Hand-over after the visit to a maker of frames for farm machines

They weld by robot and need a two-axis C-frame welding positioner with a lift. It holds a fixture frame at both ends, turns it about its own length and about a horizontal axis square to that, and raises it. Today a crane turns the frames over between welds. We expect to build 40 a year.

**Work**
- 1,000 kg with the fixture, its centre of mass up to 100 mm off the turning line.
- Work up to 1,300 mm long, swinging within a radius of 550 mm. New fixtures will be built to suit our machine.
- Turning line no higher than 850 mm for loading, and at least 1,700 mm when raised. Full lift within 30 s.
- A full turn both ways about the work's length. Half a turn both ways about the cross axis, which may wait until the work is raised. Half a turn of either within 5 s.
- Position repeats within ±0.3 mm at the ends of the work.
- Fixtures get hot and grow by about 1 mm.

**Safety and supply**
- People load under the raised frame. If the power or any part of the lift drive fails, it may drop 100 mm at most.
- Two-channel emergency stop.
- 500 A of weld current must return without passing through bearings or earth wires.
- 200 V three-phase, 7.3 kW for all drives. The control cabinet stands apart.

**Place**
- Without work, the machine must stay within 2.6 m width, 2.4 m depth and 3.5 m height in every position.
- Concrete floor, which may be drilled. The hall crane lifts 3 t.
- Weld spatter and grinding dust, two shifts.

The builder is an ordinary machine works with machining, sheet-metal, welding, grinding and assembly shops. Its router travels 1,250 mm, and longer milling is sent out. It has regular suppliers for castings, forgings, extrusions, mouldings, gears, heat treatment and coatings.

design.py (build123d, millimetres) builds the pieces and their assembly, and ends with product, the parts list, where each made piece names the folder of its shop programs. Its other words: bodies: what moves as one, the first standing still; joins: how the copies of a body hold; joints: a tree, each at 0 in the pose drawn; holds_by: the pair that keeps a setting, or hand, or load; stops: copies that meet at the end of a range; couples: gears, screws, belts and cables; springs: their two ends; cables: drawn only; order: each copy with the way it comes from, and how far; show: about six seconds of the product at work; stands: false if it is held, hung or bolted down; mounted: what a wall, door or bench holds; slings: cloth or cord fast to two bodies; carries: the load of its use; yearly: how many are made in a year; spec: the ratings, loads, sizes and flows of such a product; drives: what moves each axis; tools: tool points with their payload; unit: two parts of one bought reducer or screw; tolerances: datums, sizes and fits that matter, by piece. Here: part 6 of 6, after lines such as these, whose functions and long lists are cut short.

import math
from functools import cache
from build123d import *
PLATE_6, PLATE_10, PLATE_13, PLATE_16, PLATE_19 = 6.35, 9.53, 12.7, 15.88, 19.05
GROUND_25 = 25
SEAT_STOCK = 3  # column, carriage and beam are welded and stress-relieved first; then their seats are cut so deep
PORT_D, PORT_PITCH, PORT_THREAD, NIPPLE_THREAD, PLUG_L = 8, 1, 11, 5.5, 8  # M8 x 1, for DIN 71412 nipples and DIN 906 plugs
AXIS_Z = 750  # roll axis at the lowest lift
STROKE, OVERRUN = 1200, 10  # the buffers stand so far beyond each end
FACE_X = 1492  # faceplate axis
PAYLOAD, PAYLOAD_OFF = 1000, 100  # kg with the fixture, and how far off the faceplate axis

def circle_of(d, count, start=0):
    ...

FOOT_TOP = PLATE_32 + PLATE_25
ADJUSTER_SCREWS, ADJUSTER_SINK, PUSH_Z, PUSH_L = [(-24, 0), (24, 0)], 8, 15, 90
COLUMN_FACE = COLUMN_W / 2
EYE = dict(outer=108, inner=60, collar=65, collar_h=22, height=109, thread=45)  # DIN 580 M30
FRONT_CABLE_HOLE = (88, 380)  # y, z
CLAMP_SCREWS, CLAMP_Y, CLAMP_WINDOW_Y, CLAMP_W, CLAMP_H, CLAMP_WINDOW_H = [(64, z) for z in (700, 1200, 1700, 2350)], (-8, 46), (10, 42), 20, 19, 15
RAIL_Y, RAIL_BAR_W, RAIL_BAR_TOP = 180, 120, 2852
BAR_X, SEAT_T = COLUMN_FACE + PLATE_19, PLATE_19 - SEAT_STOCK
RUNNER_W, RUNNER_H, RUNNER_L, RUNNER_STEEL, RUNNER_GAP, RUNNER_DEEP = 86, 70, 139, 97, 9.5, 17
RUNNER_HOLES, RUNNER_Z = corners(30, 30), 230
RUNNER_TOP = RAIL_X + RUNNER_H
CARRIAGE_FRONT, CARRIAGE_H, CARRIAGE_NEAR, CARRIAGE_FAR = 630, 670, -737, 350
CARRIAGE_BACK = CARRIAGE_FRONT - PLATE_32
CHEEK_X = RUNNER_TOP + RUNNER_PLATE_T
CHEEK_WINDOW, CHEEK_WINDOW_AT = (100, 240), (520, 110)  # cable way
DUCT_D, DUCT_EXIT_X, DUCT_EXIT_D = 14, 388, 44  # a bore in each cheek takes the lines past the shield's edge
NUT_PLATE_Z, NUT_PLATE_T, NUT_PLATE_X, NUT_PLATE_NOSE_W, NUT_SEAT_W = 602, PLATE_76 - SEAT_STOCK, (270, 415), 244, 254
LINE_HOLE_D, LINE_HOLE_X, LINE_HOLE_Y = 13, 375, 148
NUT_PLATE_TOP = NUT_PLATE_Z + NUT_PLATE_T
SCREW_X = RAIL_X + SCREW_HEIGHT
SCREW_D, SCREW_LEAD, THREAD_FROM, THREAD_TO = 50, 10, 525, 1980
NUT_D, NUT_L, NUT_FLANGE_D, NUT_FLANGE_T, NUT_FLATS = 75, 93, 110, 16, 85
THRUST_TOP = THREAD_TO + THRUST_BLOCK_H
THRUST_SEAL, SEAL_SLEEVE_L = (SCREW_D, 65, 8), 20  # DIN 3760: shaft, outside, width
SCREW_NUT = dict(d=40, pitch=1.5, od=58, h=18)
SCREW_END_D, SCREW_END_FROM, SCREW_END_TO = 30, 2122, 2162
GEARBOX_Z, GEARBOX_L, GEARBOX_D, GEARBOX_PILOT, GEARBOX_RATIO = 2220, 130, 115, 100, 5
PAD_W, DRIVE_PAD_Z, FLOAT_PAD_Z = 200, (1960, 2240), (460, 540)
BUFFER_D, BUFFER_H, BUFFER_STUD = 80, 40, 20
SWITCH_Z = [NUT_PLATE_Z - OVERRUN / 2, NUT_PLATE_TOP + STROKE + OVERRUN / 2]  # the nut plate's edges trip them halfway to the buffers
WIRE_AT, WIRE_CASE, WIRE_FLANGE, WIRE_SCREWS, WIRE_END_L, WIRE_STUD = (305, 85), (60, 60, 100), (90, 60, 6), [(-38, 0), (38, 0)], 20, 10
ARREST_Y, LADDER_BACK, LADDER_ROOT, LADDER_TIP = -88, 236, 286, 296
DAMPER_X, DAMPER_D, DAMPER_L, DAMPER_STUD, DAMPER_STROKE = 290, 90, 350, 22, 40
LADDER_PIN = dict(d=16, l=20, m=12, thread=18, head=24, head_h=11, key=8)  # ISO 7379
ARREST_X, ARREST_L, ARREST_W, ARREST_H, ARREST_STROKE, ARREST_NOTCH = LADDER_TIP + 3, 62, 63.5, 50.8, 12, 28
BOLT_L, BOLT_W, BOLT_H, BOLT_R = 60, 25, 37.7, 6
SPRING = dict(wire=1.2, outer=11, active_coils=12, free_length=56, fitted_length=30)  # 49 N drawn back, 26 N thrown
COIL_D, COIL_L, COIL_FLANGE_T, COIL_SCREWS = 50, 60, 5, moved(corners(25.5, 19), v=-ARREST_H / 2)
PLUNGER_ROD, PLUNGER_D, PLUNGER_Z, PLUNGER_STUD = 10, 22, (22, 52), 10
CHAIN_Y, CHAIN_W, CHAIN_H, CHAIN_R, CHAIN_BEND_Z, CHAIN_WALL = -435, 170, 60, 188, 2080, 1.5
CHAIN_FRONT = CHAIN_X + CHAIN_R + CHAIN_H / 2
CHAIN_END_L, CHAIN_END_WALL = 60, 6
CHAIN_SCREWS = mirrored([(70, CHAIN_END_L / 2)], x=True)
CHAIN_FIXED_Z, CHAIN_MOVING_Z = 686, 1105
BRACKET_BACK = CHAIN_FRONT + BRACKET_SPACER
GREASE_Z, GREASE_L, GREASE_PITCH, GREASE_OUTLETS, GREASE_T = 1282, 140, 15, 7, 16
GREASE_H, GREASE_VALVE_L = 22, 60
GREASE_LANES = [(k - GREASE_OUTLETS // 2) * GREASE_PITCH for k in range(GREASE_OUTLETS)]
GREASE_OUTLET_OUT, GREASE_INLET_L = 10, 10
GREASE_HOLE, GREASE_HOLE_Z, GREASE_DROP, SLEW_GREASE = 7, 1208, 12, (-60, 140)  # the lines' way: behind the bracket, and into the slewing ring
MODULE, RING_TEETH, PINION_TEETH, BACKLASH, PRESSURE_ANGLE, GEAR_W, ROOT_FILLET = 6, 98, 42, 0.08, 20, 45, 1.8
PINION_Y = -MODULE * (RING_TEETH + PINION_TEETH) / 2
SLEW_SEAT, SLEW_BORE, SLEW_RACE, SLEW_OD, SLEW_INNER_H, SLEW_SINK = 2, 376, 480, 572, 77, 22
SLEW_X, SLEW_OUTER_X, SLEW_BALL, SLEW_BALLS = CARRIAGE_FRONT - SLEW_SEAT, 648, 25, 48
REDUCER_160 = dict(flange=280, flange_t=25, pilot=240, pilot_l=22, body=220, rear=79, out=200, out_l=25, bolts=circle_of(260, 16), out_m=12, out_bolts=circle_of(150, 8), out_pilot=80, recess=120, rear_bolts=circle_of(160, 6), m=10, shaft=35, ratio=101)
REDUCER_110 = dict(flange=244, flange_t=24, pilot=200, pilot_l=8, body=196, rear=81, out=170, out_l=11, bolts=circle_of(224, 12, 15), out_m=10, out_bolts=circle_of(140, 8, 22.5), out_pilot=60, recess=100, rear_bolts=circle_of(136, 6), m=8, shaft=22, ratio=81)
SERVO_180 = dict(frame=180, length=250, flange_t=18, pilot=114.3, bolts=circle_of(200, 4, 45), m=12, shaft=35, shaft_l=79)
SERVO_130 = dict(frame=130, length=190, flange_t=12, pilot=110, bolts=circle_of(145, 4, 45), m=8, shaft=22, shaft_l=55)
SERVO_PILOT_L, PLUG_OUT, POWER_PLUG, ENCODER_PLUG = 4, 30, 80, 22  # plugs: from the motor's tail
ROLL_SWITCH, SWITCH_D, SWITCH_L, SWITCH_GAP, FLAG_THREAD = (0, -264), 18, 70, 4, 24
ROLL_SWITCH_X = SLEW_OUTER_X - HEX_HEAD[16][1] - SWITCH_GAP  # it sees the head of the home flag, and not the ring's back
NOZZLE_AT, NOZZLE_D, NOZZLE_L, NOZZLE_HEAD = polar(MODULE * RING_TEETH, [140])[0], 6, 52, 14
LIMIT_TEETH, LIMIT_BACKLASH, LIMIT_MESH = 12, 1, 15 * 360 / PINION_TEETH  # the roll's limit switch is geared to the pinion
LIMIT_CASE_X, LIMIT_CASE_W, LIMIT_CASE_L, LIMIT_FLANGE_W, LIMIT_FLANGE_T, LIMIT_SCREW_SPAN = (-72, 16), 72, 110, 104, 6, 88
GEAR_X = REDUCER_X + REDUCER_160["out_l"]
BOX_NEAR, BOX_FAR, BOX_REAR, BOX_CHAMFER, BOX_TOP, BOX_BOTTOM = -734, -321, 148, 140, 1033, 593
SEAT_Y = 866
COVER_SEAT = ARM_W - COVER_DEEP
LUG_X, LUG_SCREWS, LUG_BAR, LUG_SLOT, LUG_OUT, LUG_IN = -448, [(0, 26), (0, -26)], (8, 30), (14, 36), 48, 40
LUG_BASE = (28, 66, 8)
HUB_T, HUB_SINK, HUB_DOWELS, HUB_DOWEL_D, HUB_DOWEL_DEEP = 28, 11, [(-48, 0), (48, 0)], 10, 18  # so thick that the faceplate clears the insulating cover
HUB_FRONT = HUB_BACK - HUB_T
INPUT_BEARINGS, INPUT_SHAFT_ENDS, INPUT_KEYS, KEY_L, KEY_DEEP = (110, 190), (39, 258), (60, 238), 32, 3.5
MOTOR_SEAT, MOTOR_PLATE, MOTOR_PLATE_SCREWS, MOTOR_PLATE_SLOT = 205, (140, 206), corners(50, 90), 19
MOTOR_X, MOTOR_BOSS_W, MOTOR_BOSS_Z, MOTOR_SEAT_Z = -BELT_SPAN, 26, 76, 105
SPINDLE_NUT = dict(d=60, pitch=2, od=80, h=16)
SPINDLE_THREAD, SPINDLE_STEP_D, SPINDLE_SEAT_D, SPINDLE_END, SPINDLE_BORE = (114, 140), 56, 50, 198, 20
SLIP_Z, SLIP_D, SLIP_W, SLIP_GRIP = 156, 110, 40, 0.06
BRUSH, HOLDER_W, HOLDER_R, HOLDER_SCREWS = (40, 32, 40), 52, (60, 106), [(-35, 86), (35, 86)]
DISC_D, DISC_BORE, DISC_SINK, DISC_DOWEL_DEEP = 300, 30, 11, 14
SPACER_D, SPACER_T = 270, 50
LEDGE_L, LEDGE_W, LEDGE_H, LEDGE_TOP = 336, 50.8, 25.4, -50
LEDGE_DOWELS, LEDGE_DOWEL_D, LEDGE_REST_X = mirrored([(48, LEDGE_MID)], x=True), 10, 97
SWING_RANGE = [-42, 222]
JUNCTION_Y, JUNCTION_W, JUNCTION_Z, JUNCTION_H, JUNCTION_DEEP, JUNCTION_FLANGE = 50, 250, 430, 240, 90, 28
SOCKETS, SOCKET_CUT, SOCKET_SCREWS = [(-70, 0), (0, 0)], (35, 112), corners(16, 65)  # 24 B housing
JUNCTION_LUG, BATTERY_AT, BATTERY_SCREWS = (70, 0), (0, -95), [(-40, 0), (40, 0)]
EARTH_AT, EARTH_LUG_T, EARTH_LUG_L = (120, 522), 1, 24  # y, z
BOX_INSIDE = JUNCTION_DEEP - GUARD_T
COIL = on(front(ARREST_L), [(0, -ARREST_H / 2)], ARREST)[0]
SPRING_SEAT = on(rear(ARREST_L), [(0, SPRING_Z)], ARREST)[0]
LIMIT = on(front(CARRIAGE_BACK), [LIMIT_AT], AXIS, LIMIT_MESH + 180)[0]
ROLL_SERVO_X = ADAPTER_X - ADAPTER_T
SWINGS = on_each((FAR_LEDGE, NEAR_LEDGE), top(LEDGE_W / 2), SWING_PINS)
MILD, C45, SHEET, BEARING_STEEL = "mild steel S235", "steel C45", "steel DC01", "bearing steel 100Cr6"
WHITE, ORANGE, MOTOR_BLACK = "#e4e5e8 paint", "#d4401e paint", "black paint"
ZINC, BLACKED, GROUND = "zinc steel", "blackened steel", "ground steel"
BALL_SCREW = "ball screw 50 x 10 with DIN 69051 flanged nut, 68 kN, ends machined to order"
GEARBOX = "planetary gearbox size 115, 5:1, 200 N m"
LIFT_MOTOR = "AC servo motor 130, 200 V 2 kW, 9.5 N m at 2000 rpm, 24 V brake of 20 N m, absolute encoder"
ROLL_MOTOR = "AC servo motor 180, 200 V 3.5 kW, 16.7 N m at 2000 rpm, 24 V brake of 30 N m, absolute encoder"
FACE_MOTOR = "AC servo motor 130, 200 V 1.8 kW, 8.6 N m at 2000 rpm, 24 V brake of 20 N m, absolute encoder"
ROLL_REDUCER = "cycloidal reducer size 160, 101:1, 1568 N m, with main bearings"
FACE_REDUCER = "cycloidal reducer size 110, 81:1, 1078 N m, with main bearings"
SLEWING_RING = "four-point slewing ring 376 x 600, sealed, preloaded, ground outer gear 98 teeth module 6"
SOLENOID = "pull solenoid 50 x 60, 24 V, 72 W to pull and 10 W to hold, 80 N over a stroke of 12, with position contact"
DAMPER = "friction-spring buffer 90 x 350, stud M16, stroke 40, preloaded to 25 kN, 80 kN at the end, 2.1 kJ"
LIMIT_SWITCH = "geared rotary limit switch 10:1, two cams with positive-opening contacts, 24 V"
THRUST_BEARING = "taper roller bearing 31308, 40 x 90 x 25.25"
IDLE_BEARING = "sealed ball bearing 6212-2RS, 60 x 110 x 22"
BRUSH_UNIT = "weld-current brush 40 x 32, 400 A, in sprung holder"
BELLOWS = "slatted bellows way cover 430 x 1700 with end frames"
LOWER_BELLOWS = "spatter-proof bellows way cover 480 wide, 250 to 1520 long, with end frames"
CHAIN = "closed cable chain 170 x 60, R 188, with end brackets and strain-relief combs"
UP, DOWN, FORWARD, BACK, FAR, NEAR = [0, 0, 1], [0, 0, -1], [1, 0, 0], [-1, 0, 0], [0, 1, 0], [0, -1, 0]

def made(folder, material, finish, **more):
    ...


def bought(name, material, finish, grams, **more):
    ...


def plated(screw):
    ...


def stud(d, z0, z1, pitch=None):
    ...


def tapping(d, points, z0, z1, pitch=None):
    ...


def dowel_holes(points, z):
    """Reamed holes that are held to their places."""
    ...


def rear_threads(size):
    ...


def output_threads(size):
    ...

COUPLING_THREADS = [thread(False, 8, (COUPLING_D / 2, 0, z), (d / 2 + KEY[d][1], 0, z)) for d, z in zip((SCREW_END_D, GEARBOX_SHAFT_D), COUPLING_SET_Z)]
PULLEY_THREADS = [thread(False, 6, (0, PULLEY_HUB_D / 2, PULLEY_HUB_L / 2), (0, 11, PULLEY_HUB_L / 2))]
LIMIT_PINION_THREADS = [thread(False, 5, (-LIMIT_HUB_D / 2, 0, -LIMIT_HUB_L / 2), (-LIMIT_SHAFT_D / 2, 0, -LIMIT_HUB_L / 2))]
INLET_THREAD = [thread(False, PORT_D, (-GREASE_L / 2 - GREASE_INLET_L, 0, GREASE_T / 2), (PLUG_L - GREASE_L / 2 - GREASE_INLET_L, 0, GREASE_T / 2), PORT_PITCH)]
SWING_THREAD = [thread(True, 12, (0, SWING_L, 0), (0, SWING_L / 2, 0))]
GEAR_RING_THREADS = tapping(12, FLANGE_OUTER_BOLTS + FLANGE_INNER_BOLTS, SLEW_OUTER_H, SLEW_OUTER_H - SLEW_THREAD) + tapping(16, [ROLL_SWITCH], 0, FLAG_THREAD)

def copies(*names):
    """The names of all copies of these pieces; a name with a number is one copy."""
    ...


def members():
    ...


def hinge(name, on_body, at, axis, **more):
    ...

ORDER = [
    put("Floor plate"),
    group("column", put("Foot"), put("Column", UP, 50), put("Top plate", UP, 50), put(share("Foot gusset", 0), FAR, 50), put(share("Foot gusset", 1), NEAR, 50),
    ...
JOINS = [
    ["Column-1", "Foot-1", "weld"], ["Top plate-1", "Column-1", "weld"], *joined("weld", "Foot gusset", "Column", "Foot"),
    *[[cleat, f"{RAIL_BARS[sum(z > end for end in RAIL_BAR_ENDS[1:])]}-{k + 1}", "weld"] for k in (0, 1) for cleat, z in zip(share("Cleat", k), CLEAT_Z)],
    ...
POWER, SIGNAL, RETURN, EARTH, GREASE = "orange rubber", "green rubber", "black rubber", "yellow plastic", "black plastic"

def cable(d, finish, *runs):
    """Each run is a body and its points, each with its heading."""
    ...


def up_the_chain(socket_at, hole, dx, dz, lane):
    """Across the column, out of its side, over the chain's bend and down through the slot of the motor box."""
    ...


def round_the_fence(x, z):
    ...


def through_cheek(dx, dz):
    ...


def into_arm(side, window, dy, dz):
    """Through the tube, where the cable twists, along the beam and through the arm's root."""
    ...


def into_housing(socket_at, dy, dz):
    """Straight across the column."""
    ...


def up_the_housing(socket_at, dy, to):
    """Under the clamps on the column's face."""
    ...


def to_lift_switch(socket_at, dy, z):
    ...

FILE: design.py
def to_lift_servo(socket_at, dy, plug, bend):
    """Round the drive pad, and in a loop down to the plug."""
    y, plug_y, plug_z = FRONT_CABLE_HOLE[0] + dy, SERVO_130["frame"] / 2 + PLUG_OUT, GEARBOX_Z + GEARBOX_L + SERVO_130["length"] - plug
    across = (SCREW_X - LANE_X, plug_y + bend - y, 0)
    return [*up_the_housing(socket_at, dy, DRIVE_PAD_Z[0] - 130), *[((BAR_X + 8, y + 17, z), UP) for z in DRIVE_PAD_Z], ((LANE_X, y, CLAMP_SCREWS[-1][1] - CLAMP_W / 2), UP), ((LANE_X, y, plug_z + bend), UP),
            ((LANE_X + across[0] / 2, y + across[1] / 2, plug_z + bend + math.hypot(*across) / 2), across), ((SCREW_X, plug_y + bend, plug_z + bend), DOWN), ((SCREW_X, plug_y, plug_z), NEAR)]


def roll_plug(plug):
    return ["carriage", ((ROLL_SERVO_X - SERVO_180["length"] + plug, PINION_Y, AXIS_Z + SERVO_180["frame"] / 2 + PLUG_OUT), DOWN)]


def face_plug(plug):
    return ["beam", ((FACE_X + MOTOR_X - SERVO_130["frame"] / 2 - PLUG_OUT, SEAT_Y + MOTOR_SEAT - SERVO_130["length"] + plug, AXIS_Z), FORWARD)]


def grease_line(k, *points):
    """From an outlet back through the bracket, down behind it and into the motor box."""
    y, x, outlet, turn = CHAIN_Y + GREASE_LANES[k], CHAIN_FRONT + GREASE_DROP, BRACKET_BACK + PLATE_10 + GREASE_OUTLET_OUT, GREASE_Z - GREASE_VALVE_L - GREASE_HOLE_Z
    return cable(4, GREASE, ["carriage", ((outlet, y, GREASE_Z - GREASE_VALVE_L), DOWN), ((outlet - turn, y, GREASE_HOLE_Z), BACK), ((x, y, GREASE_HOLE_Z - 30), DOWN), ((x, y, CHAIN_MOVING_Z + 15), DOWN),
                             ((x - 5, y, BOX_TOP - 5), DOWN), *points])


def through_duct(side, lane):
    """From a cheek's window through its bore, to behind the shield."""
    dy, dz = circle_of(DUCT_D / 2, 3, 90)[lane]
    x, y, z = CHEEK_WINDOW_AT[0] - CHEEK_WINDOW[0] / 2, side * RAIL_Y + dy, AXIS_Z + CHEEK_WINDOW_AT[1] + dz
    way_in = through_cheek(5 * lane - 25, 50) if side > 0 else [round_the_fence(x + 35 + 5 * lane, z + 30)]
    return [*way_in, ((x + 22, y - 24, z), FAR), ((x - 2, y, z), BACK), ((DUCT_EXIT_X + 20, y, z), BACK), ((DUCT_EXIT_X, y - side * 20, z), [0, -side, 0])]


def through_nut_plate(side, lane):
    x, y = LINE_HOLE_X + (3 if lane > 1 else -3), side * LINE_HOLE_Y
    return [*through_duct(side, lane), ((x + 10, y - side * 10, AXIS_Z + CHEEK_WINDOW_AT[1] - 26), DOWN), ((x, y, NUT_PLATE_TOP), DOWN), ((x, y, NUT_PLATE_Z - SEAT_STOCK), DOWN)]


def to_runner(side, up):
    z = AXIS_Z + up * RUNNER_Z
    way = [*through_duct(side, 0), ((DUCT_EXIT_X - 8, side * 132, z - 85), UP)] if up > 0 else through_nut_plate(side, 1)
    return [*way, ((CHEEK_X - 12, side * 112, z), BACK), ((RUNNER_TOP - 16, side * (RAIL_Y - RUNNER_W / 2), z), [0, side, 0])]


def to_ball_nut():
    return [*through_nut_plate(1, 2), ((LINE_HOLE_X - 8, 120, NUT_PLATE_Z - 28), [-1, -2, 0]), ((SCREW_X, NUT_FLANGE_D / 2, NUT_PLATE_Z - NUT_FLANGE_T / 2), NEAR)]


def to_nozzle(y, z):
    return [round_the_fence(CHEEK_WINDOW_AT[0] + 10, AXIS_Z + z - 30), ((CARRIAGE_BACK - NOZZLE_HEAD - 30, y - 30, AXIS_Z + z), FAR), ((CARRIAGE_BACK - NOZZLE_HEAD, y, AXIS_Z + z), FORWARD)]


def to_slewing_ring(y, z):
    r = math.hypot(y, z)
    return [*through_cheek(15, 60), ((CARRIAGE_BACK - 2, y, AXIS_Z + z), FORWARD), ((SLEW_X + 2, y, AXIS_Z + z), FORWARD), ((SLEW_X + 36, y * SLEW_BORE / 2 / r, AXIS_Z + z * SLEW_BORE / 2 / r), [0, y / r, z / r])]


LUG_END, LANE_X = -SEAT_Y - COVER_SEAT + LUG_IN, COLUMN_FACE + CLAMP_WINDOW_H / 2
CABLES = [
    cable(14, POWER, to_lift_servo((2, 0, 13), 10, POWER_PLUG, 50)),
    cable(8, SIGNAL, to_lift_servo((1, 12, 12), -2, ENCODER_PLUG, 30)),
    cable(5, SIGNAL, to_lift_switch((1, -12, 12), -16, SWITCH_Z[0])),
    cable(5, SIGNAL, to_lift_switch((1, 0, 12), -10, SWITCH_Z[1])),
    cable(6, SIGNAL, [*into_housing((1, 12, 0), -3, -12), ((COLUMN_FACE + 22, WIRE_AT[1], FRONT_CABLE_HOLE[1] - 34), DOWN), ((WIRE_AT[0] - WIRE_CASE[0] / 2 - 22, WIRE_AT[1], FOOT_TOP + 92), DOWN),
                      ((WIRE_AT[0] - WIRE_CASE[0] / 2, WIRE_AT[1], FOOT_TOP + 70), FORWARD)]),
    cable(1, "steel", ["frame", ((*WIRE_AT, FOOT_TOP + WIRE_CASE[2]), UP)], ["carriage", ((*WIRE_AT, NUT_PLATE_Z - WIRE_END_L), UP)]),  # the encoder's drum pays it out
    cable(16, POWER, *up_the_chain((2, 8, -8), 2, 9, 0, 17), roll_plug(POWER_PLUG)),
    cable(8, SIGNAL, *up_the_chain((1, 0, 0), 0, 10, 10, -13), roll_plug(ENCODER_PLUG)),
    cable(5, SIGNAL, *up_the_chain((1, 12, -12), 0, 10, -10, -32),
          ["carriage", *through_cheek(28, -60), ((500, -40, 640), DOWN), ((ROLL_SWITCH_X - SWITCH_L, 0, AXIS_Z + ROLL_SWITCH[1]), FORWARD)]),
    cable(5, SIGNAL, *up_the_chain((1, 0, -12), 0, 0, -10, -39), ["carriage", *through_nut_plate(-1, 2), (COIL.position + (COIL_L / 3, -COIL_D / 2, 0), FAR)]),
    cable(5, SIGNAL, *up_the_chain((1, -12, -12), 0, -10, -10, -46), ["carriage", ((LIMIT * Pos(sum(LIMIT_CASE_X) / 2, 0, -LIMIT_CASE_L)).position, FORWARD)]),
    cable(14, POWER, *up_the_chain((2, -9, -8), 2, -9, 0, 0), *into_arm(1, (0, 15), 16, 12), face_plug(POWER_PLUG)),
    cable(8, SIGNAL, *up_the_chain((1, -12, 0), 0, -10, 10, -23), *into_arm(1, (22, 5), 16, -12), face_plug(ENCODER_PLUG)),
    *[cable(22, RETURN, *up_the_chain((0, 0, dz), 1, 0, dz, 50 + dz), *into_arm(-1, (-5, dz - 40), -16, dz), ["beam", ((FACE_X + LUG_X, LUG_END, AXIS_Z + dz), NEAR)]) for dz in (11.5, -11.5)],
    *[cable(20, RETURN, ["beam", ((FACE_X + LUG_X + LUG_BAR[0] / 2, LUG_END - 14, AXIS_Z + side * 11), FORWARD), ((FACE_X - HOLDER_W / 2, -SEAT_Y - SLIP_Z - SLIP_W / 2, AXIS_Z + side * 95), FORWARD)]) for side in (-1, 1)],
    *[cable(2, finish, ["frame", ((12 - COLUMN_FACE - BOX_INSIDE, JUNCTION_Y + dy, JUNCTION_Z + BATTERY_AT[1] + 17), UP), ((6 - COLUMN_FACE - BOX_INSIDE, JUNCTION_Y + dy, JUNCTION_Z - SOCKET_CUT[1] / 2), UP)])
      for finish, dy in (("red rubber", -5), (RETURN, 5))],
    cable(5, EARTH, ["frame", ((14 - COLUMN_FACE - BOX_INSIDE, EARTH_AT[0], JUNCTION_Z + 38), FORWARD), ((-COLUMN_FACE - 3.5, EARTH_AT[0], EARTH_AT[1] - EARTH_LUG_L), UP)]),
    *[grease_line(k, *way) for k, way in enumerate([
        to_nozzle(*NOZZLE_AT), to_slewing_ring(*SLEW_GREASE), to_ball_nut(), to_runner(1, -1), to_runner(1, 1), to_runner(-1, -1), to_runner(-1, 1),
    ])],
]

LIFT_AT, ROLL_AT, FACE_AT = (SCREW_X, 0, AXIS_Z), (SLEW_X, 0, AXIS_Z), (FACE_X, SEAT_Y, AXIS_Z)
product = {
    "name": "Two-axis C-frame lifting welding positioner, 1000 kg",
    "yearly": 40,
    "pieces": {
        "Floor plate": made("floor_plate", MILD, WHITE),
        "Adjuster": made("adjuster", MILD, WHITE),
        "Adjuster screw": plated("ISO4762 M10x50"),
        "Push screw": bought("socket head screw M12 x 90, threaded to the head, 8.8", "steel", ZINC, 85, threads=stud(12, -PUSH_L, -3)),
        "Foot": made("foot", MILD, WHITE),
        "Foot washer": {"bought": "ISO7089 M16"},
        "Foot bolt": plated("ISO4762 M16x55"),
        "Jack screw": plated("ISO4762 M16x50"),
        "Column": made("column", MILD, WHITE),
        "Top plate": made("top_plate", MILD, WHITE),
        "Eyebolt": bought("eye bolt DIN580 M30, 3200 kg, steel C15E, zinc-plated", "forged steel C15E", ZINC, 1493, threads=stud(30, 0, -EYE["thread"])),
        "Foot gusset": made("foot_gusset", MILD, WHITE),
        "Lower rail bar": made("lower_rail_bar", MILD, WHITE),
        "Rail bar": made("rail_bar", MILD, WHITE),
        "Upper rail bar": made("upper_rail_bar", MILD, WHITE),
        "Drive pad": made("drive_pad", MILD, WHITE),
        "Float pad": made("float_pad", MILD, WHITE),
        "Cleat": made("cleat", MILD, WHITE),
        "Ladder": made("ladder", "wear steel 450 HB", "black paint"),
        "Ladder guide": made("ladder_guide", MILD, BLACKED),
        "Ladder guide screw": plated("ISO4762 M8x35"),
        "Ladder shoulder screw": bought("shoulder screw ISO 7379 16 x 20, M12, 12.9", "steel", BLACKED, 80, threads=stud(12, -LADDER_PIN["l"], -LADDER_PIN["l"] - LADDER_PIN["thread"])),
        "Damper": bought(DAMPER, "steel", "black paint", 9500, threads=stud(16, 0, -DAMPER_STUD)),
        "Damper ram": bought(DAMPER, "hardened steel", GROUND, 2100),
        "Wire encoder": bought("draw-wire encoder, absolute, two channels, 2 m, 24 V", "aluminium", "aluminium", 700),
        "Wire encoder screw": plated("ISO4762 M6x20"),
        "Wire end": bought("draw-wire end fitting with stud M6", "stainless steel 304", "steel", 15, threads=stud(6, 0, -WIRE_STUD)),
        "Cable clamp": bought("lined clamp for three cables to 14", "PA6", "black plastic", 14),
        "Cable clamp screw": plated("ISO4762 M6x30"),
        "Rail": bought("profile rail size 45 for roller runners, 1880 long", BEARING_STEEL, GROUND, 19600),
        "Rail screw": plated("ISO4762 M12x35"),
        "Stop": made("stop", MILD, BLACKED),
        "Stop screw": plated("ISO4762 M16x70"),
        "Buffer": bought("polyurethane buffer 80 x 40 between steel plates, 45 kN at 12 mm, one stud M12", "polyurethane rubber", "black rubber", 520, threads=stud(12, 0, -BUFFER_STUD)),
        "Thrust block": made("thrust_block", C45, BLACKED),
        "Float block": made("float_block", C45, BLACKED),
        "Gearbox bracket": made("gearbox_bracket", C45, BLACKED),
        "Thrust block screw": plated("ISO4762 M12x55"),
        "Float block screw": plated("ISO4762 M12x55"),
        "Gearbox bracket screw": plated("ISO4762 M12x55"),
        "Thrust dowel": {"bought": "ISO2338 16x50"},
        "Thrust cup": bought(THRUST_BEARING, BEARING_STEEL, GROUND, 290),
        "Thrust cone": bought(THRUST_BEARING, BEARING_STEEL, GROUND, 430),
        "Thrust cap": made("thrust_cap", C45, BLACKED),
        "Thrust seal": bought("rotary shaft seal 50 x 65 x 8, type A, nbr", "rubber NBR", "black rubber", 18),
        "Thrust cap screw": plated("ISO4762 M6x25"),
        "Seal sleeve": bought("hardened and ground sleeve IR 40 x 50 x 20", BEARING_STEEL, GROUND, 110),
        "Grease nipple": bought("cone-head lubricating nipple DIN 71412 with M8 x 1 stud", "steel", ZINC, 4.4, threads=stud(PORT_D, 0, -NIPPLE_THREAD, PORT_PITCH)),
        "Grease plug": bought("taper screw plug DIN906 M8x1, steel, hexagon socket 4", MILD, BLACKED, 2.5, threads=stud(PORT_D, 0, -PLUG_L, PORT_PITCH)),
        "Wave washer": bought("bearing preload wave washer 42 x 51 x 0.5, 4.5 free", "spring steel", BLACKED, 3, flexible=True),
        "Float outer ring": {"bought": "BEARING 6205"},
        "Float inner ring": {"bought": "BEARING 6205"},
        "Float circlip": bought("shaft circlip DIN 471 25 x 1.2, groove 23.9 x 1.3", "spring steel", BLACKED, 2, flexible=True),
        "Ball screw": bought(BALL_SCREW, BEARING_STEEL, GROUND, 21900, threads=stud(40, SCREW_END_FROM, THRUST_TOP + SEAL_SLEEVE_L - 4, SCREW_NUT["pitch"])),

        "Screw lock nut": bought("bearing lock nut M40x1.5, self-locking", "steel", BLACKED, 170, threads=tapping(40, [(0, 0)], 0, SCREW_NUT["h"], SCREW_NUT["pitch"])),
        "Coupling": bought("disc coupling 80 x 80, bores 30 and 25 with keyways, 200 N m", "steel", BLACKED, 2400, threads=COUPLING_THREADS),
        "Coupling screw": {"bought": "ISO4026 M8x16"},
        "Gearbox": bought(GEARBOX, "steel", "grey paint", 5200, threads=tapping(8, SERVO_130["bolts"], -GEARBOX_L, 22 - GEARBOX_L)),
        "Gearbox output": bought(GEARBOX, "steel", GROUND, 2100),
        "Gearbox input": bought(GEARBOX, "steel", GROUND, 600),
        "Gearbox screw": plated("ISO4762 M8x30"),
        "Lift servo": bought(LIFT_MOTOR, "aluminium", MOTOR_BLACK, 7600),
        "Lift servo shaft": bought(LIFT_MOTOR, "steel", GROUND, 2900),
        "Lift servo screw": plated("ISO4762 M8x30"),
        "Lift switch": bought("inductive proximity switch, block 60 x 40 x 30, 24 V, 10 mm, opener", "PBT-GF30", "black plastic", 120),
        "Lift switch screw": plated("ISO4762 M5x30"),
        "Near side cover": made("near_side_cover", SHEET, WHITE),
        "Far side cover": made("far_side_cover", SHEET, WHITE),
        "Side cover screw": plated("ISO7380 M6x12"),
        "Side cover nut": {"bought": "CLINCH M5"},
        "Shield": made("shield", SHEET, WHITE),
        "Shield lip nut": {"bought": "CLINCH M5"},
        "Shield nut": {"bought": "CLINCH M5"},
        "Shield angle": made("shield_angle", SHEET, WHITE),
        "Shield angle nut": {"bought": "CLINCH M5"},
        "Shield angle screw": plated("ISO7380 M6x16"),
        "Shield screw": plated("ISO7380 M5x12"),
        "Shelf": made("shelf", SHEET, WHITE),
        "Shelf nut": {"bought": "CLINCH M5"},
        "Shelf screw": plated("ISO7380 M5x10"),
        "Housing cap": made("housing_cap", SHEET, WHITE),
        "Housing cap screw": plated("ISO7380 M5x10"),
        "Strip screw": plated("ISO7380 M8x12"),
        "Bellows top frame": bought(BELLOWS, "steel", "black paint", 600),
        "Bellows top screw": plated("ISO7380 M5x10"),
        "Tray": made("tray", SHEET, WHITE),
        "Tray screw": plated("ISO7380 M6x12"),
        "Chain end": bought(CHAIN, "steel", "black paint", 700, threads=tapping(5, CHAIN_SCREWS, 0, CHAIN_END_WALL)),
        "Chain anchor screw": plated("ISO7380 M5x10"),
        "Connector box": made("connector_box", SHEET, WHITE),
        "Connector box end": made("connector_box_end", SHEET, WHITE),
        "Connector box screw": plated("ISO7380 M6x12"),
        "Power socket": bought("heavy-duty socket 24 B, coded, modular, 500 V, 4 poles of 70 A, 6 of 40 A and 12 brake poles", "aluminium", "grey paint", 380),
        "Signal socket": bought("heavy-duty socket 24 B, coded, 50 V 10 A, 64 poles", "aluminium", "grey paint", 360),
        "Socket screw": plated("ISO4762 M4x12"),
        "Socket nut": {"bought": "ISO4032 M4"},
        "Weld terminal": bought("feed-through terminal for weld current, 600 A, M10", "copper", "tin", 230, threads=tapping(6, LUG_SCREWS, 0, -LUG_BASE[2])),
        "Terminal screw": plated("ISO7380 M6x10"),
        "Encoder battery": bought("encoder backup battery 3.6 V 2 Ah in its holder, with fuse and blocking diode", "ABS", "black plastic", 70, threads=tapping(4, BATTERY_SCREWS, 0, 6)),
        "Battery screw": plated("ISO4762 M4x8"),
        "Earth lug": bought("ring cable lug DIN 46234 6-10", "copper", "tin", 3),
        "Earth screw": plated("ISO4762 M6x12"),
        "Column grommet": bought("rubber grommet for a hole of 50 in a wall of 13", "rubber", "black rubber", 8),
        "Cheek trim": bought("rubber edge trim for a wall of 25, 580 long", "rubber", "black rubber", 50),
        "Cable fence": made("cable_fence", MILD, WHITE),
        "Fence trim": bought("rubber edge trim for a wall of 10, 300 long", "rubber", "black rubber", 21),
        "Lid trim": bought("rubber edge trim for a wall of 2, 60 long", "rubber", "black rubber", 3),
        "Conduit": bought("rigid conduit 63, 450 long", "PVC", "grey plastic", 350),
        "Root sleeve": bought("rubber sleeve grommet for a hole of 70 in a wall of 10", "rubber", "black rubber", 44),
        "Carriage plate": made("carriage_plate", MILD, WHITE),
        "Cheek": made("cheek", MILD, WHITE),
        "Runner plate": made("runner_plate", MILD, WHITE),
        "Deck": made("deck", MILD, WHITE),
        "Nut plate": made("nut_plate", MILD, WHITE),
        "Runner": bought("roller runner block size 45, square, 160 kN static", BEARING_STEEL, GROUND, 2750, threads=tapping(12, RUNNER_HOLES, RUNNER_H, RUNNER_H - RUNNER_DEEP)),
        "Runner screw": plated("ISO4762 M12x35"),
        "Ball nut": bought(BALL_SCREW, BEARING_STEEL, GROUND, 2100),
        "Ball nut screw": plated("ISO4762 M10x35"),
        "Arrest solenoid": bought(SOLENOID, "steel", ZINC, 780),
        "Arrest plunger": bought(SOLENOID, "steel", GROUND, 105, threads=stud(6, BOLT_L - ARREST_L, BOLT_L - ARREST_L - PLUNGER_STUD)),
        "Solenoid screw": plated("ISO4762 M5x12"),
        "Arrest guide": made("arrest_guide", C45, BLACKED),
        "Arrest spring": made("arrest_spring", "spring steel", "steel"),
        "Arrest bolt": made("arrest_bolt", "alloy steel 42CrMo4", GROUND),
        "Arrest screw": plated("ISO4762 M8x65"),
        "Slewing inner ring": bought(SLEWING_RING, "42CrMo4", BLACKED, 38000),
        "Slewing bolt": plated("ISO4762 M12x80"),
        "Cable tube": made("cable_tube", "acetal (POM)", "black plastic"),
        "Cable tube washer": {"bought": "ISO7089 M6"},
        "Cable tube screw": plated("ISO4762 M6x20"),
        "Roll switch": bought("inductive proximity switch M18x1, flush, 24 V, 8 mm, closer", "brass", "nickel", 90, threads=stud(SWITCH_D, CARRIAGE_FRONT - ROLL_SWITCH_X, -SWITCH_L)),
        "Home flag": {"bought": "ISO4017 M16x20"},
        "Roll limit switch": bought(LIMIT_SWITCH, "PA6-GF30", "yellow plastic", 650),
        "Limit switch shaft": bought(LIMIT_SWITCH, "stainless steel 304", "steel", 120),
        "Limit switch screw": plated("ISO4762 M6x16"),
        "Limit pinion": bought("spur gear module 6, 12 teeth, 20 wide, bore 10, for a limit switch", "PA6", "black plastic", 95, threads=LIMIT_PINION_THREADS),
        "Limit pinion screw": {"bought": "ISO4026 M5x10"},
        "Grease nozzle": bought("grease nozzle M8x1 with tube 6 x 52, for a line of 4", "brass", "brass", 24, threads=stud(PORT_D, 0, -PLUG_L, PORT_PITCH)),
        "Pivot dowel": {"bought": "ISO2338 10x35"},
        "Mesh block": made("mesh_block", MILD, BLACKED),
        "Mesh block screw": plated("ISO4762 M8x35"),
        "Mesh screw": {"bought": "ISO4017 M10x50"},
        "Mesh nut": {"bought": "ISO4032 M10"},
        "Reducer plate": made("reducer_plate", MILD, WHITE),
        "Reducer plate washer": {"bought": "ISO7089 M12"},
        "Reducer plate bolt": {"bought": "ISO4017 M12x45"},
        "Roll reducer": bought(ROLL_REDUCER, "steel", BLACKED, 11000, threads=rear_threads(REDUCER_160)),
        "Roll reducer output": bought(ROLL_REDUCER, "steel", GROUND, 14500, threads=output_threads(REDUCER_160)),
        "Roll reducer input": bought(ROLL_REDUCER, "steel", GROUND, 700),
        "Roll reducer screw": plated("ISO4762 M10x40"),
        "Motor adapter": made("motor_adapter", C45, BLACKED),
        "Adapter O-ring": {"bought": "ORING 115x3", "material": "rubber NBR"},
        "Motor O-ring": {"bought": "ORING 125x3", "material": "rubber NBR"},
        "Adapter screw": plated("ISO4762 M10x35"),
        "Roll servo": bought(ROLL_MOTOR, "aluminium", MOTOR_BLACK, 17500),
        "Roll servo shaft": bought(ROLL_MOTOR, "steel", GROUND, 7000),
        "Roll servo screw": plated("ISO4762 M12x40"),
        "Pinion": made("pinion", "alloy steel 42CrMo4", "steel"),
        "Pinion screw": plated("ISO4762 M12x50"),
        "Ring guard": made("ring_guard", SHEET, ORANGE),
        "Ring tab": made("ring_tab", SHEET, ORANGE),
        "Ring guard screw": plated("ISO7380 M6x12"),
        "Gear guard": made("gear_guard", SHEET, ORANGE),
        "Gear guard front": made("gear_guard_front", SHEET, ORANGE),
        "Gear tab": made("gear_tab", SHEET, ORANGE),
        "Gear guard screw": plated("ISO7380 M6x12"),
        "Box wall": made("box_wall", SHEET, ORANGE),
        "Box lid": made("box_lid", SHEET, ORANGE),
        "Box floor": made("box_floor", SHEET, ORANGE),
        "Box wing": made("box_wing", SHEET, ORANGE),
        "Box screw": plated("ISO7380 M6x12"),
        "Bracket front": made("bracket_front", MILD, ORANGE),
        "Bracket side": made("bracket_side", MILD, ORANGE),
        "Bracket back": made("bracket_back", MILD, ORANGE),
        "Bracket screw": plated("ISO4762 M8x20"),
        "Chain spacer": made("chain_spacer", MILD, ORANGE),
        "Chain screw": plated("ISO4762 M5x55"),
        "Grease distributor": bought("progressive grease distributor with 7 outlets, for a grease gun", "steel", ZINC, 520, threads=INLET_THREAD),
        "Distributor screw": plated("ISO4762 M6x25"),
        "Cable chain": bought(CHAIN, "PA6", "black plastic", 6500, flexible=True),
        "Bellows": bought(BELLOWS, "fabric", "black fabric", 2500),
        "Slats": bought(BELLOWS, "webbing with clipped-on slats", "#7d808a paint", 9000, flexible=True),
        "Bellows foot frame": bought(BELLOWS, "steel", "black paint", 1500),
        "Bellows foot screw": plated("ISO7380 M6x12"),
        "Lower bellows": bought(LOWER_BELLOWS, "fabric", "black fabric", 2200),
        "Lower bellows foot frame": bought(LOWER_BELLOWS, "steel", "black paint", 1300),
        "Lower bellows top frame": bought(LOWER_BELLOWS, "steel", "black paint", 1600),
        "Lower bellows screw": plated("ISO7380 M6x12"),
        "Slewing gear ring": bought(SLEWING_RING, "42CrMo4", BLACKED, 38000, threads=GEAR_RING_THREADS),
        "Roll flange": made("roll_flange", MILD, ZINC),
        "Flange bolt": plated("ISO4762 M12x50"),
        "Beam bolt": plated("ISO4762 M12x60"),
        "Flange dowel": {"bought": "ISO2338 10x40"},
        "Gusset screw": plated("ISO4762 M8x30"),
        "Beam chord": made("beam_chord", MILD, WHITE),
        "Back web": made("back_web", MILD, WHITE),
        "Front web": made("front_web", MILD, WHITE),
        "Beam panel": made("beam_panel", MILD, WHITE),
        "Diaphragm": made("diaphragm", MILD, WHITE),
        "Beam end": made("beam_end", MILD, WHITE),
        "End cap": made("end_cap", MILD, WHITE),
        "Arm pad": made("arm_pad", MILD, WHITE),
        "Beam gusset": made("beam_gusset", MILD, WHITE),
        "Beam cover": made("beam_cover", SHEET, WHITE),
        "Beam cover screw": plated("ISO7380 M6x12"),
        "Arm": made("arm", "cast iron", WHITE),
        "Arm dowel": {"bought": "ISO2338 12x40"},
        "Arm bolt": plated("ISO4762 M16x50"),
        "Drive cover": made("drive_cover", SHEET, ORANGE),
        "Return cover": made("return_cover", SHEET, ORANGE),
        "Arm cover screw": plated("ISO7380 M6x12"),
        "Hatch": made("hatch", SHEET, ORANGE),
        "Hatch screw": plated("ISO7380 M6x12"),
        "Bearing ring": made("bearing_ring", MILD, ZINC),
        "Insulating ring": made("insulating_ring", "phenolic laminate", "black plastic"),
        "Insulating bush": bought("insulating flanged bush for M8, 10.8 x 9, flange 17 x 2", "glass epoxy laminate", "black plastic", 1.3),
        "Bearing ring washer": {"bought": "ISO7089 M8"},
        "Bearing ring screw": plated("ISO4762 M8x30"),
        "Insulating cover": made("insulating_cover", "phenolic laminate", "black plastic"),
        "Insulating cover screw": plated("ISO7380 M6x12"),
        "Shaft seal": bought("rotary shaft seal 170 x 200 x 12, type A, nbr", "rubber NBR", "black rubber", 190),
        "Cartridge screw": plated("ISO4762 M8x40"),
        "Faceplate reducer": bought(FACE_REDUCER, "steel", BLACKED, 8000, threads=rear_threads(REDUCER_110)),
        "Faceplate reducer output": bought(FACE_REDUCER, "steel", GROUND, 9000, threads=output_threads(REDUCER_110)),
        "Faceplate reducer input": bought(FACE_REDUCER, "steel", GROUND, 450),
        "Input housing": made("input_housing", C45, BLACKED),
        "Input O-ring": {"bought": "ORING 95x3", "material": "rubber NBR"},
        "Reducer O-ring": {"bought": "ORING 206x3", "material": "rubber NBR"},
        "Hub O-ring": {"bought": "ORING 157x3", "material": "rubber NBR"},
        "Input seal": bought("rotary shaft seal 25 x 42 x 7, type A, nbr", "rubber NBR", "black rubber", 11),
        "Input housing screw": plated("ISO4762 M8x30"),
        "Input outer ring": {"bought": "BEARING 6205"},
        "Input inner ring": {"bought": "BEARING 6205"},
        "Bore circlip": bought("bore circlip DIN 472 52 x 2, groove 55 x 2.15", "spring steel", BLACKED, 8, flexible=True),
        "Input shaft": made("input_shaft", C45, "steel"),
        "Key": bought("parallel key DIN6885 A 6 x 6 x 32, steel C45", "steel C45", "steel", 9),
        "Input pulley": bought("timing pulley HTD 5M, 72 teeth, 25 mm belt, bore 22, keyway", "aluminium 6061", "aluminium", 800, threads=PULLEY_THREADS),
        "Motor pulley": bought("timing pulley HTD 5M, 36 teeth, 25 mm belt, bore 22, keyway", "aluminium 6061", "aluminium", 200, threads=PULLEY_THREADS),
        "Pulley screw": {"bought": "ISO4026 M6x12"},
        "Timing belt": bought("timing belt round-tooth 5 mm, 25 wide, endless, 925 long, 185 teeth", "rubber", "black rubber", 78, flexible=True),
        "Motor plate": made("motor_plate", MILD, ZINC),
        "Motor plate washer": {"bought": "ISO7089 M8"},
        "Motor plate screw": plated("ISO4762 M8x25"),
        "Faceplate servo": bought(FACE_MOTOR, "aluminium", MOTOR_BLACK, 7400),
        "Faceplate servo shaft": bought(FACE_MOTOR, "steel", GROUND, 2900),
        "Faceplate servo screw": plated("ISO4762 M8x20"),
        "Idle housing": made("idle_housing", C45, BLACKED),
        "Spindle outer ring": bought(IDLE_BEARING, BEARING_STEEL, GROUND, 380),
        "Spindle inner ring": bought(IDLE_BEARING, BEARING_STEEL, GROUND, 420),
        "Spindle wave washer": bought("bearing preload wave washer 99 x 109 x 0.5, 6 free", "spring steel", BLACKED, 7, flexible=True),
        "Spindle sleeve": made("spindle_sleeve", MILD, "steel"),
        "Brush plate": made("brush_plate", "phenolic laminate", "brown plastic"),
        "Brush plate washer": {"bought": "ISO7089 M6"},
        "Brush plate screw": plated("ISO4762 M6x25"),
        "Brush holder": bought(BRUSH_UNIT, "brass", "brass", 620),
        "Brush": bought(BRUSH_UNIT, "copper graphite", "copper", 280),
        "Brush holder screw": plated("ISO4762 M6x20"),
        "Hub": made("hub", C45, BLACKED),
        "Hub screw": plated("ISO4762 M10x35"),
        "Hub dowel": {"bought": "ISO2338 10x30"},
        "Faceplate": made("faceplate", MILD, ZINC),
        "Faceplate screw": plated("ISO4762 M10x35"),
        "Spindle": made("spindle", C45, BLACKED, threads=stud(60, SPINDLE_THREAD[1], SPINDLE_THREAD[0], SPINDLE_NUT["pitch"])),
        "Spindle lock nut": bought("bearing lock nut M60x2, self-locking", "steel", BLACKED, 260, threads=tapping(60, [(0, 0)], 0, SPINDLE_NUT["h"], SPINDLE_NUT["pitch"])),
        "Slip ring": made("slip_ring", "brass C360", "brass"),
        "Spacer": made("spacer", MILD, ZINC),
        "Spacer dowel": {"bought": "ISO2338 10x80"},
        "Idle faceplate screw": plated("ISO4762 M10x80"),
        "Ledge": made("ledge", C45, ZINC),
        "Ledge screw": plated("ISO4762 M8x60"),
        "Ledge dowel": {"bought": "ISO2338 10x40"},
        "Locating bush": bought("drill bush DIN 179 A 20 x 30 x 20", "hardened steel", GROUND, 62),
        "Bush screw": {"bought": "ISO4026 M6x10"},
        "Rest button": bought("rest button DIN 6321 A 16 x 5", "hardened steel", GROUND, 12),
        "Swing pin": {"bought": "ISO2338 12x50"},
        "Swing bolt": bought("swing bolt DIN 444 B M12 x 80", "steel", ZINC, 95, threads=SWING_THREAD),
        "Collar nut": bought("collar nut DIN 6331 M12", "steel", ZINC, 35, threads=tapping(12, [(0, 0)], 0, 18)),
    },
    "tolerances": {
        **{name: {"features": dowel_holes(HUB_DOWELS, HUB_FRONT + HUB_DOWEL_DEEP / 2)} for name in ("Hub", "Spindle")},
        "Spacer": {"features": dowel_holes(HUB_DOWELS, SPACER_T / 2)},
        "Faceplate": {"features": dowel_holes(HUB_DOWELS, DISC_DOWEL_DEEP / 2) + dowel_holes(LEDGE_DOWELS, GROUND_25 - DISC_DOWEL_DEEP / 2)},
        "Ledge": {"features": dowel_holes(LEDGE_DOWELS, LEDGE_W / 2)},
    },
    "bodies": members(),
    "joins": JOINS,
    "joints": [
        {"name": "lift", "type": "slide", "on": "frame", "moves": "carriage", "at": list(LIFT_AT), "axis": UP, "range": [-OVERRUN, STROKE + OVERRUN]},
        {**hinge("roll", "carriage", ROLL_AT, FORWARD, range=[-180, 180], after={"lift": STROKE / 2}), "moves": "beam"},  # lower down, the controller limits it
        hinge("faceplate", "beam", FACE_AT, FAR, range=[-360, 360]),
        hinge("idle faceplate", "beam", (FACE_X, -SEAT_Y, AXIS_Z), FAR, holds_by="load"),  # the fixture, which is the user's, takes it along
        hinge("lift screw", "frame", (SCREW_X, 0, THRUST_TOP), UP),
        hinge("lift rotor", "frame", (SCREW_X, 0, GEARBOX_Z + GEARBOX_L), UP),
        hinge("pinion", "carriage", (GEAR_X, PINION_Y, AXIS_Z), FORWARD),
        hinge("roll rotor", "carriage", (ROLL_SERVO_X, PINION_Y, AXIS_Z), FORWARD),
        hinge("input shaft", "beam", (FACE_X, SEAT_Y + INPUT_BEARINGS[1], AXIS_Z), FAR),
        hinge("faceplate rotor", "beam", (FACE_X + MOTOR_X, SEAT_Y + MOTOR_SEAT, AXIS_Z), FAR),
        hinge("limit switch", "carriage", LIMIT.position, FORWARD),
        {"name": "arrest", "type": "slide", "on": "carriage", "moves": "arrest bolt", "at": list(COIL.position), "axis": BACK, "range": [0, ARREST_STROKE],
         "holds_by": ["Arrest solenoid-1", "Arrest plunger-1"]},  # the coil holds it back, and the spring throws it into the ladder
        {"name": "ladder", "type": "slide", "on": "frame", "moves": "ladder", "at": [DAMPER_X, ARREST_Y, FOOT_TOP + DAMPER_L], "axis": DOWN, "range": [0, DAMPER_STROKE], "holds_by": ["Damper-1", "Damper ram-1"]},
        # Each is swung up by hand and set by its nut on the fixture, which isn't drawn
        *[hinge(f"swing bolt {k + 1}", "faceplate" if k < 2 else "idle faceplate", place.position, FAR if place.position.X > FACE_X else NEAR, range=SWING_RANGE, holds_by="hand") for k, place in enumerate(SWINGS)],
    ],
    "stops": [
        {"joint": "lift", "at": -OVERRUN, "between": ["Runner plate-1", "Buffer-1"]},
        {"joint": "lift", "at": STROKE + OVERRUN, "between": ["Runner plate-1", "Buffer-2"]},
        *[{"joint": "arrest", "at": at, "between": ["Arrest plunger-1", "Arrest solenoid-1"]} for at in (0, ARREST_STROKE)],
        *[{"joint": "ladder", "at": at, "between": ["Damper ram-1", "Damper-1"]} for at in (0, DAMPER_STROKE)],
    ],
    "springs": [{"copy": "Arrest spring-1", "from": ["carriage", list(SPRING_SEAT.position)], "to": ["arrest bolt", list((SPRING_SEAT * Pos(0, 0, SPRING["fitted_length"])).position)]}],
    "couples": [
        {"follows": "lift screw", "drive": "lift", "ratio": -360 / SCREW_LEAD, "between": ["Ball screw-1", "Ball nut-1"], "unit": True},
        {"follows": "lift rotor", "drive": "lift screw", "ratio": GEARBOX_RATIO, "between": ["Gearbox input-1", "Gearbox output-1"], "unit": True},
        {"follows": "pinion", "drive": "roll", "ratio": -RING_TEETH / PINION_TEETH, "between": ["Pinion-1", "Slewing gear ring-1"]},
        {"follows": "limit switch", "drive": "pinion", "ratio": -PINION_TEETH / LIMIT_TEETH, "between": ["Limit pinion-1", "Pinion-1"]},
        {"follows": "roll rotor", "drive": "pinion", "ratio": REDUCER_160["ratio"], "between": ["Roll reducer input-1", "Roll reducer output-1"], "unit": True},
        {"follows": "input shaft", "drive": "faceplate", "ratio": REDUCER_110["ratio"], "between": ["Faceplate reducer input-1", "Faceplate reducer output-1"], "unit": True},
        {"follows": "faceplate rotor", "drive": "input shaft", "between": ["Motor pulley-1", "Input pulley-1"], "belt": "Timing belt-1"},
    ],
    "drives": [
        {"joint": "lift", "by": ["Lift servo-1", "Lift servo shaft-1"], "rated": 25000, "peak": 60000, "speed": 50, "brake": True},
        {"joint": "roll", "by": ["Roll servo-1", "Roll servo shaft-1"], "rated": 3000, "peak": 7500, "speed": 50, "brake": True},
        {"joint": "faceplate", "by": ["Faceplate servo-1", "Faceplate servo shaft-1"], "rated": 1070, "peak": 2500, "speed": 70, "brake": True},
    ],
    "tools": [{"on": "Faceplate-1", "at": [FACE_X, 0, AXIS_Z + PAYLOAD_OFF], "payload_kg": PAYLOAD}],
    "slings": [[copy, "frame", "carriage"] for copy in copies("Cable chain", "Bellows", "Slats", "Lower bellows")],  # the chain is of rigid links, and the slats are steel strips that slide over each other
    "cables": CABLES,
    "order": ORDER,
    "show": [
        {"move": {"lift": 660}, "seconds": 1.5},
        {"move": {"arrest": ARREST_STROKE, "faceplate": 90, "idle faceplate": 90}, "seconds": 1},
        {"move": {"roll": 180}, "seconds": 1.5},
        {"move": {"roll": -45, "faceplate": -180, "idle faceplate": -180}, "seconds": 1.5},
        {"move": {"arrest": 0, "roll": 0, "faceplate": 0, "idle faceplate": 0}, "seconds": 1},
        {"move": {"lift": 0}, "seconds": 1},
    ],
    "carries": [{"on": ["Ledge-1", "Ledge-2"], "newtons": PAYLOAD * 9.81}],
    "stands": False,
    "mounted": ["Floor plate-1"],
    "spec": {"grams": 2400000, "volts": 200, "watts": 7300},
}
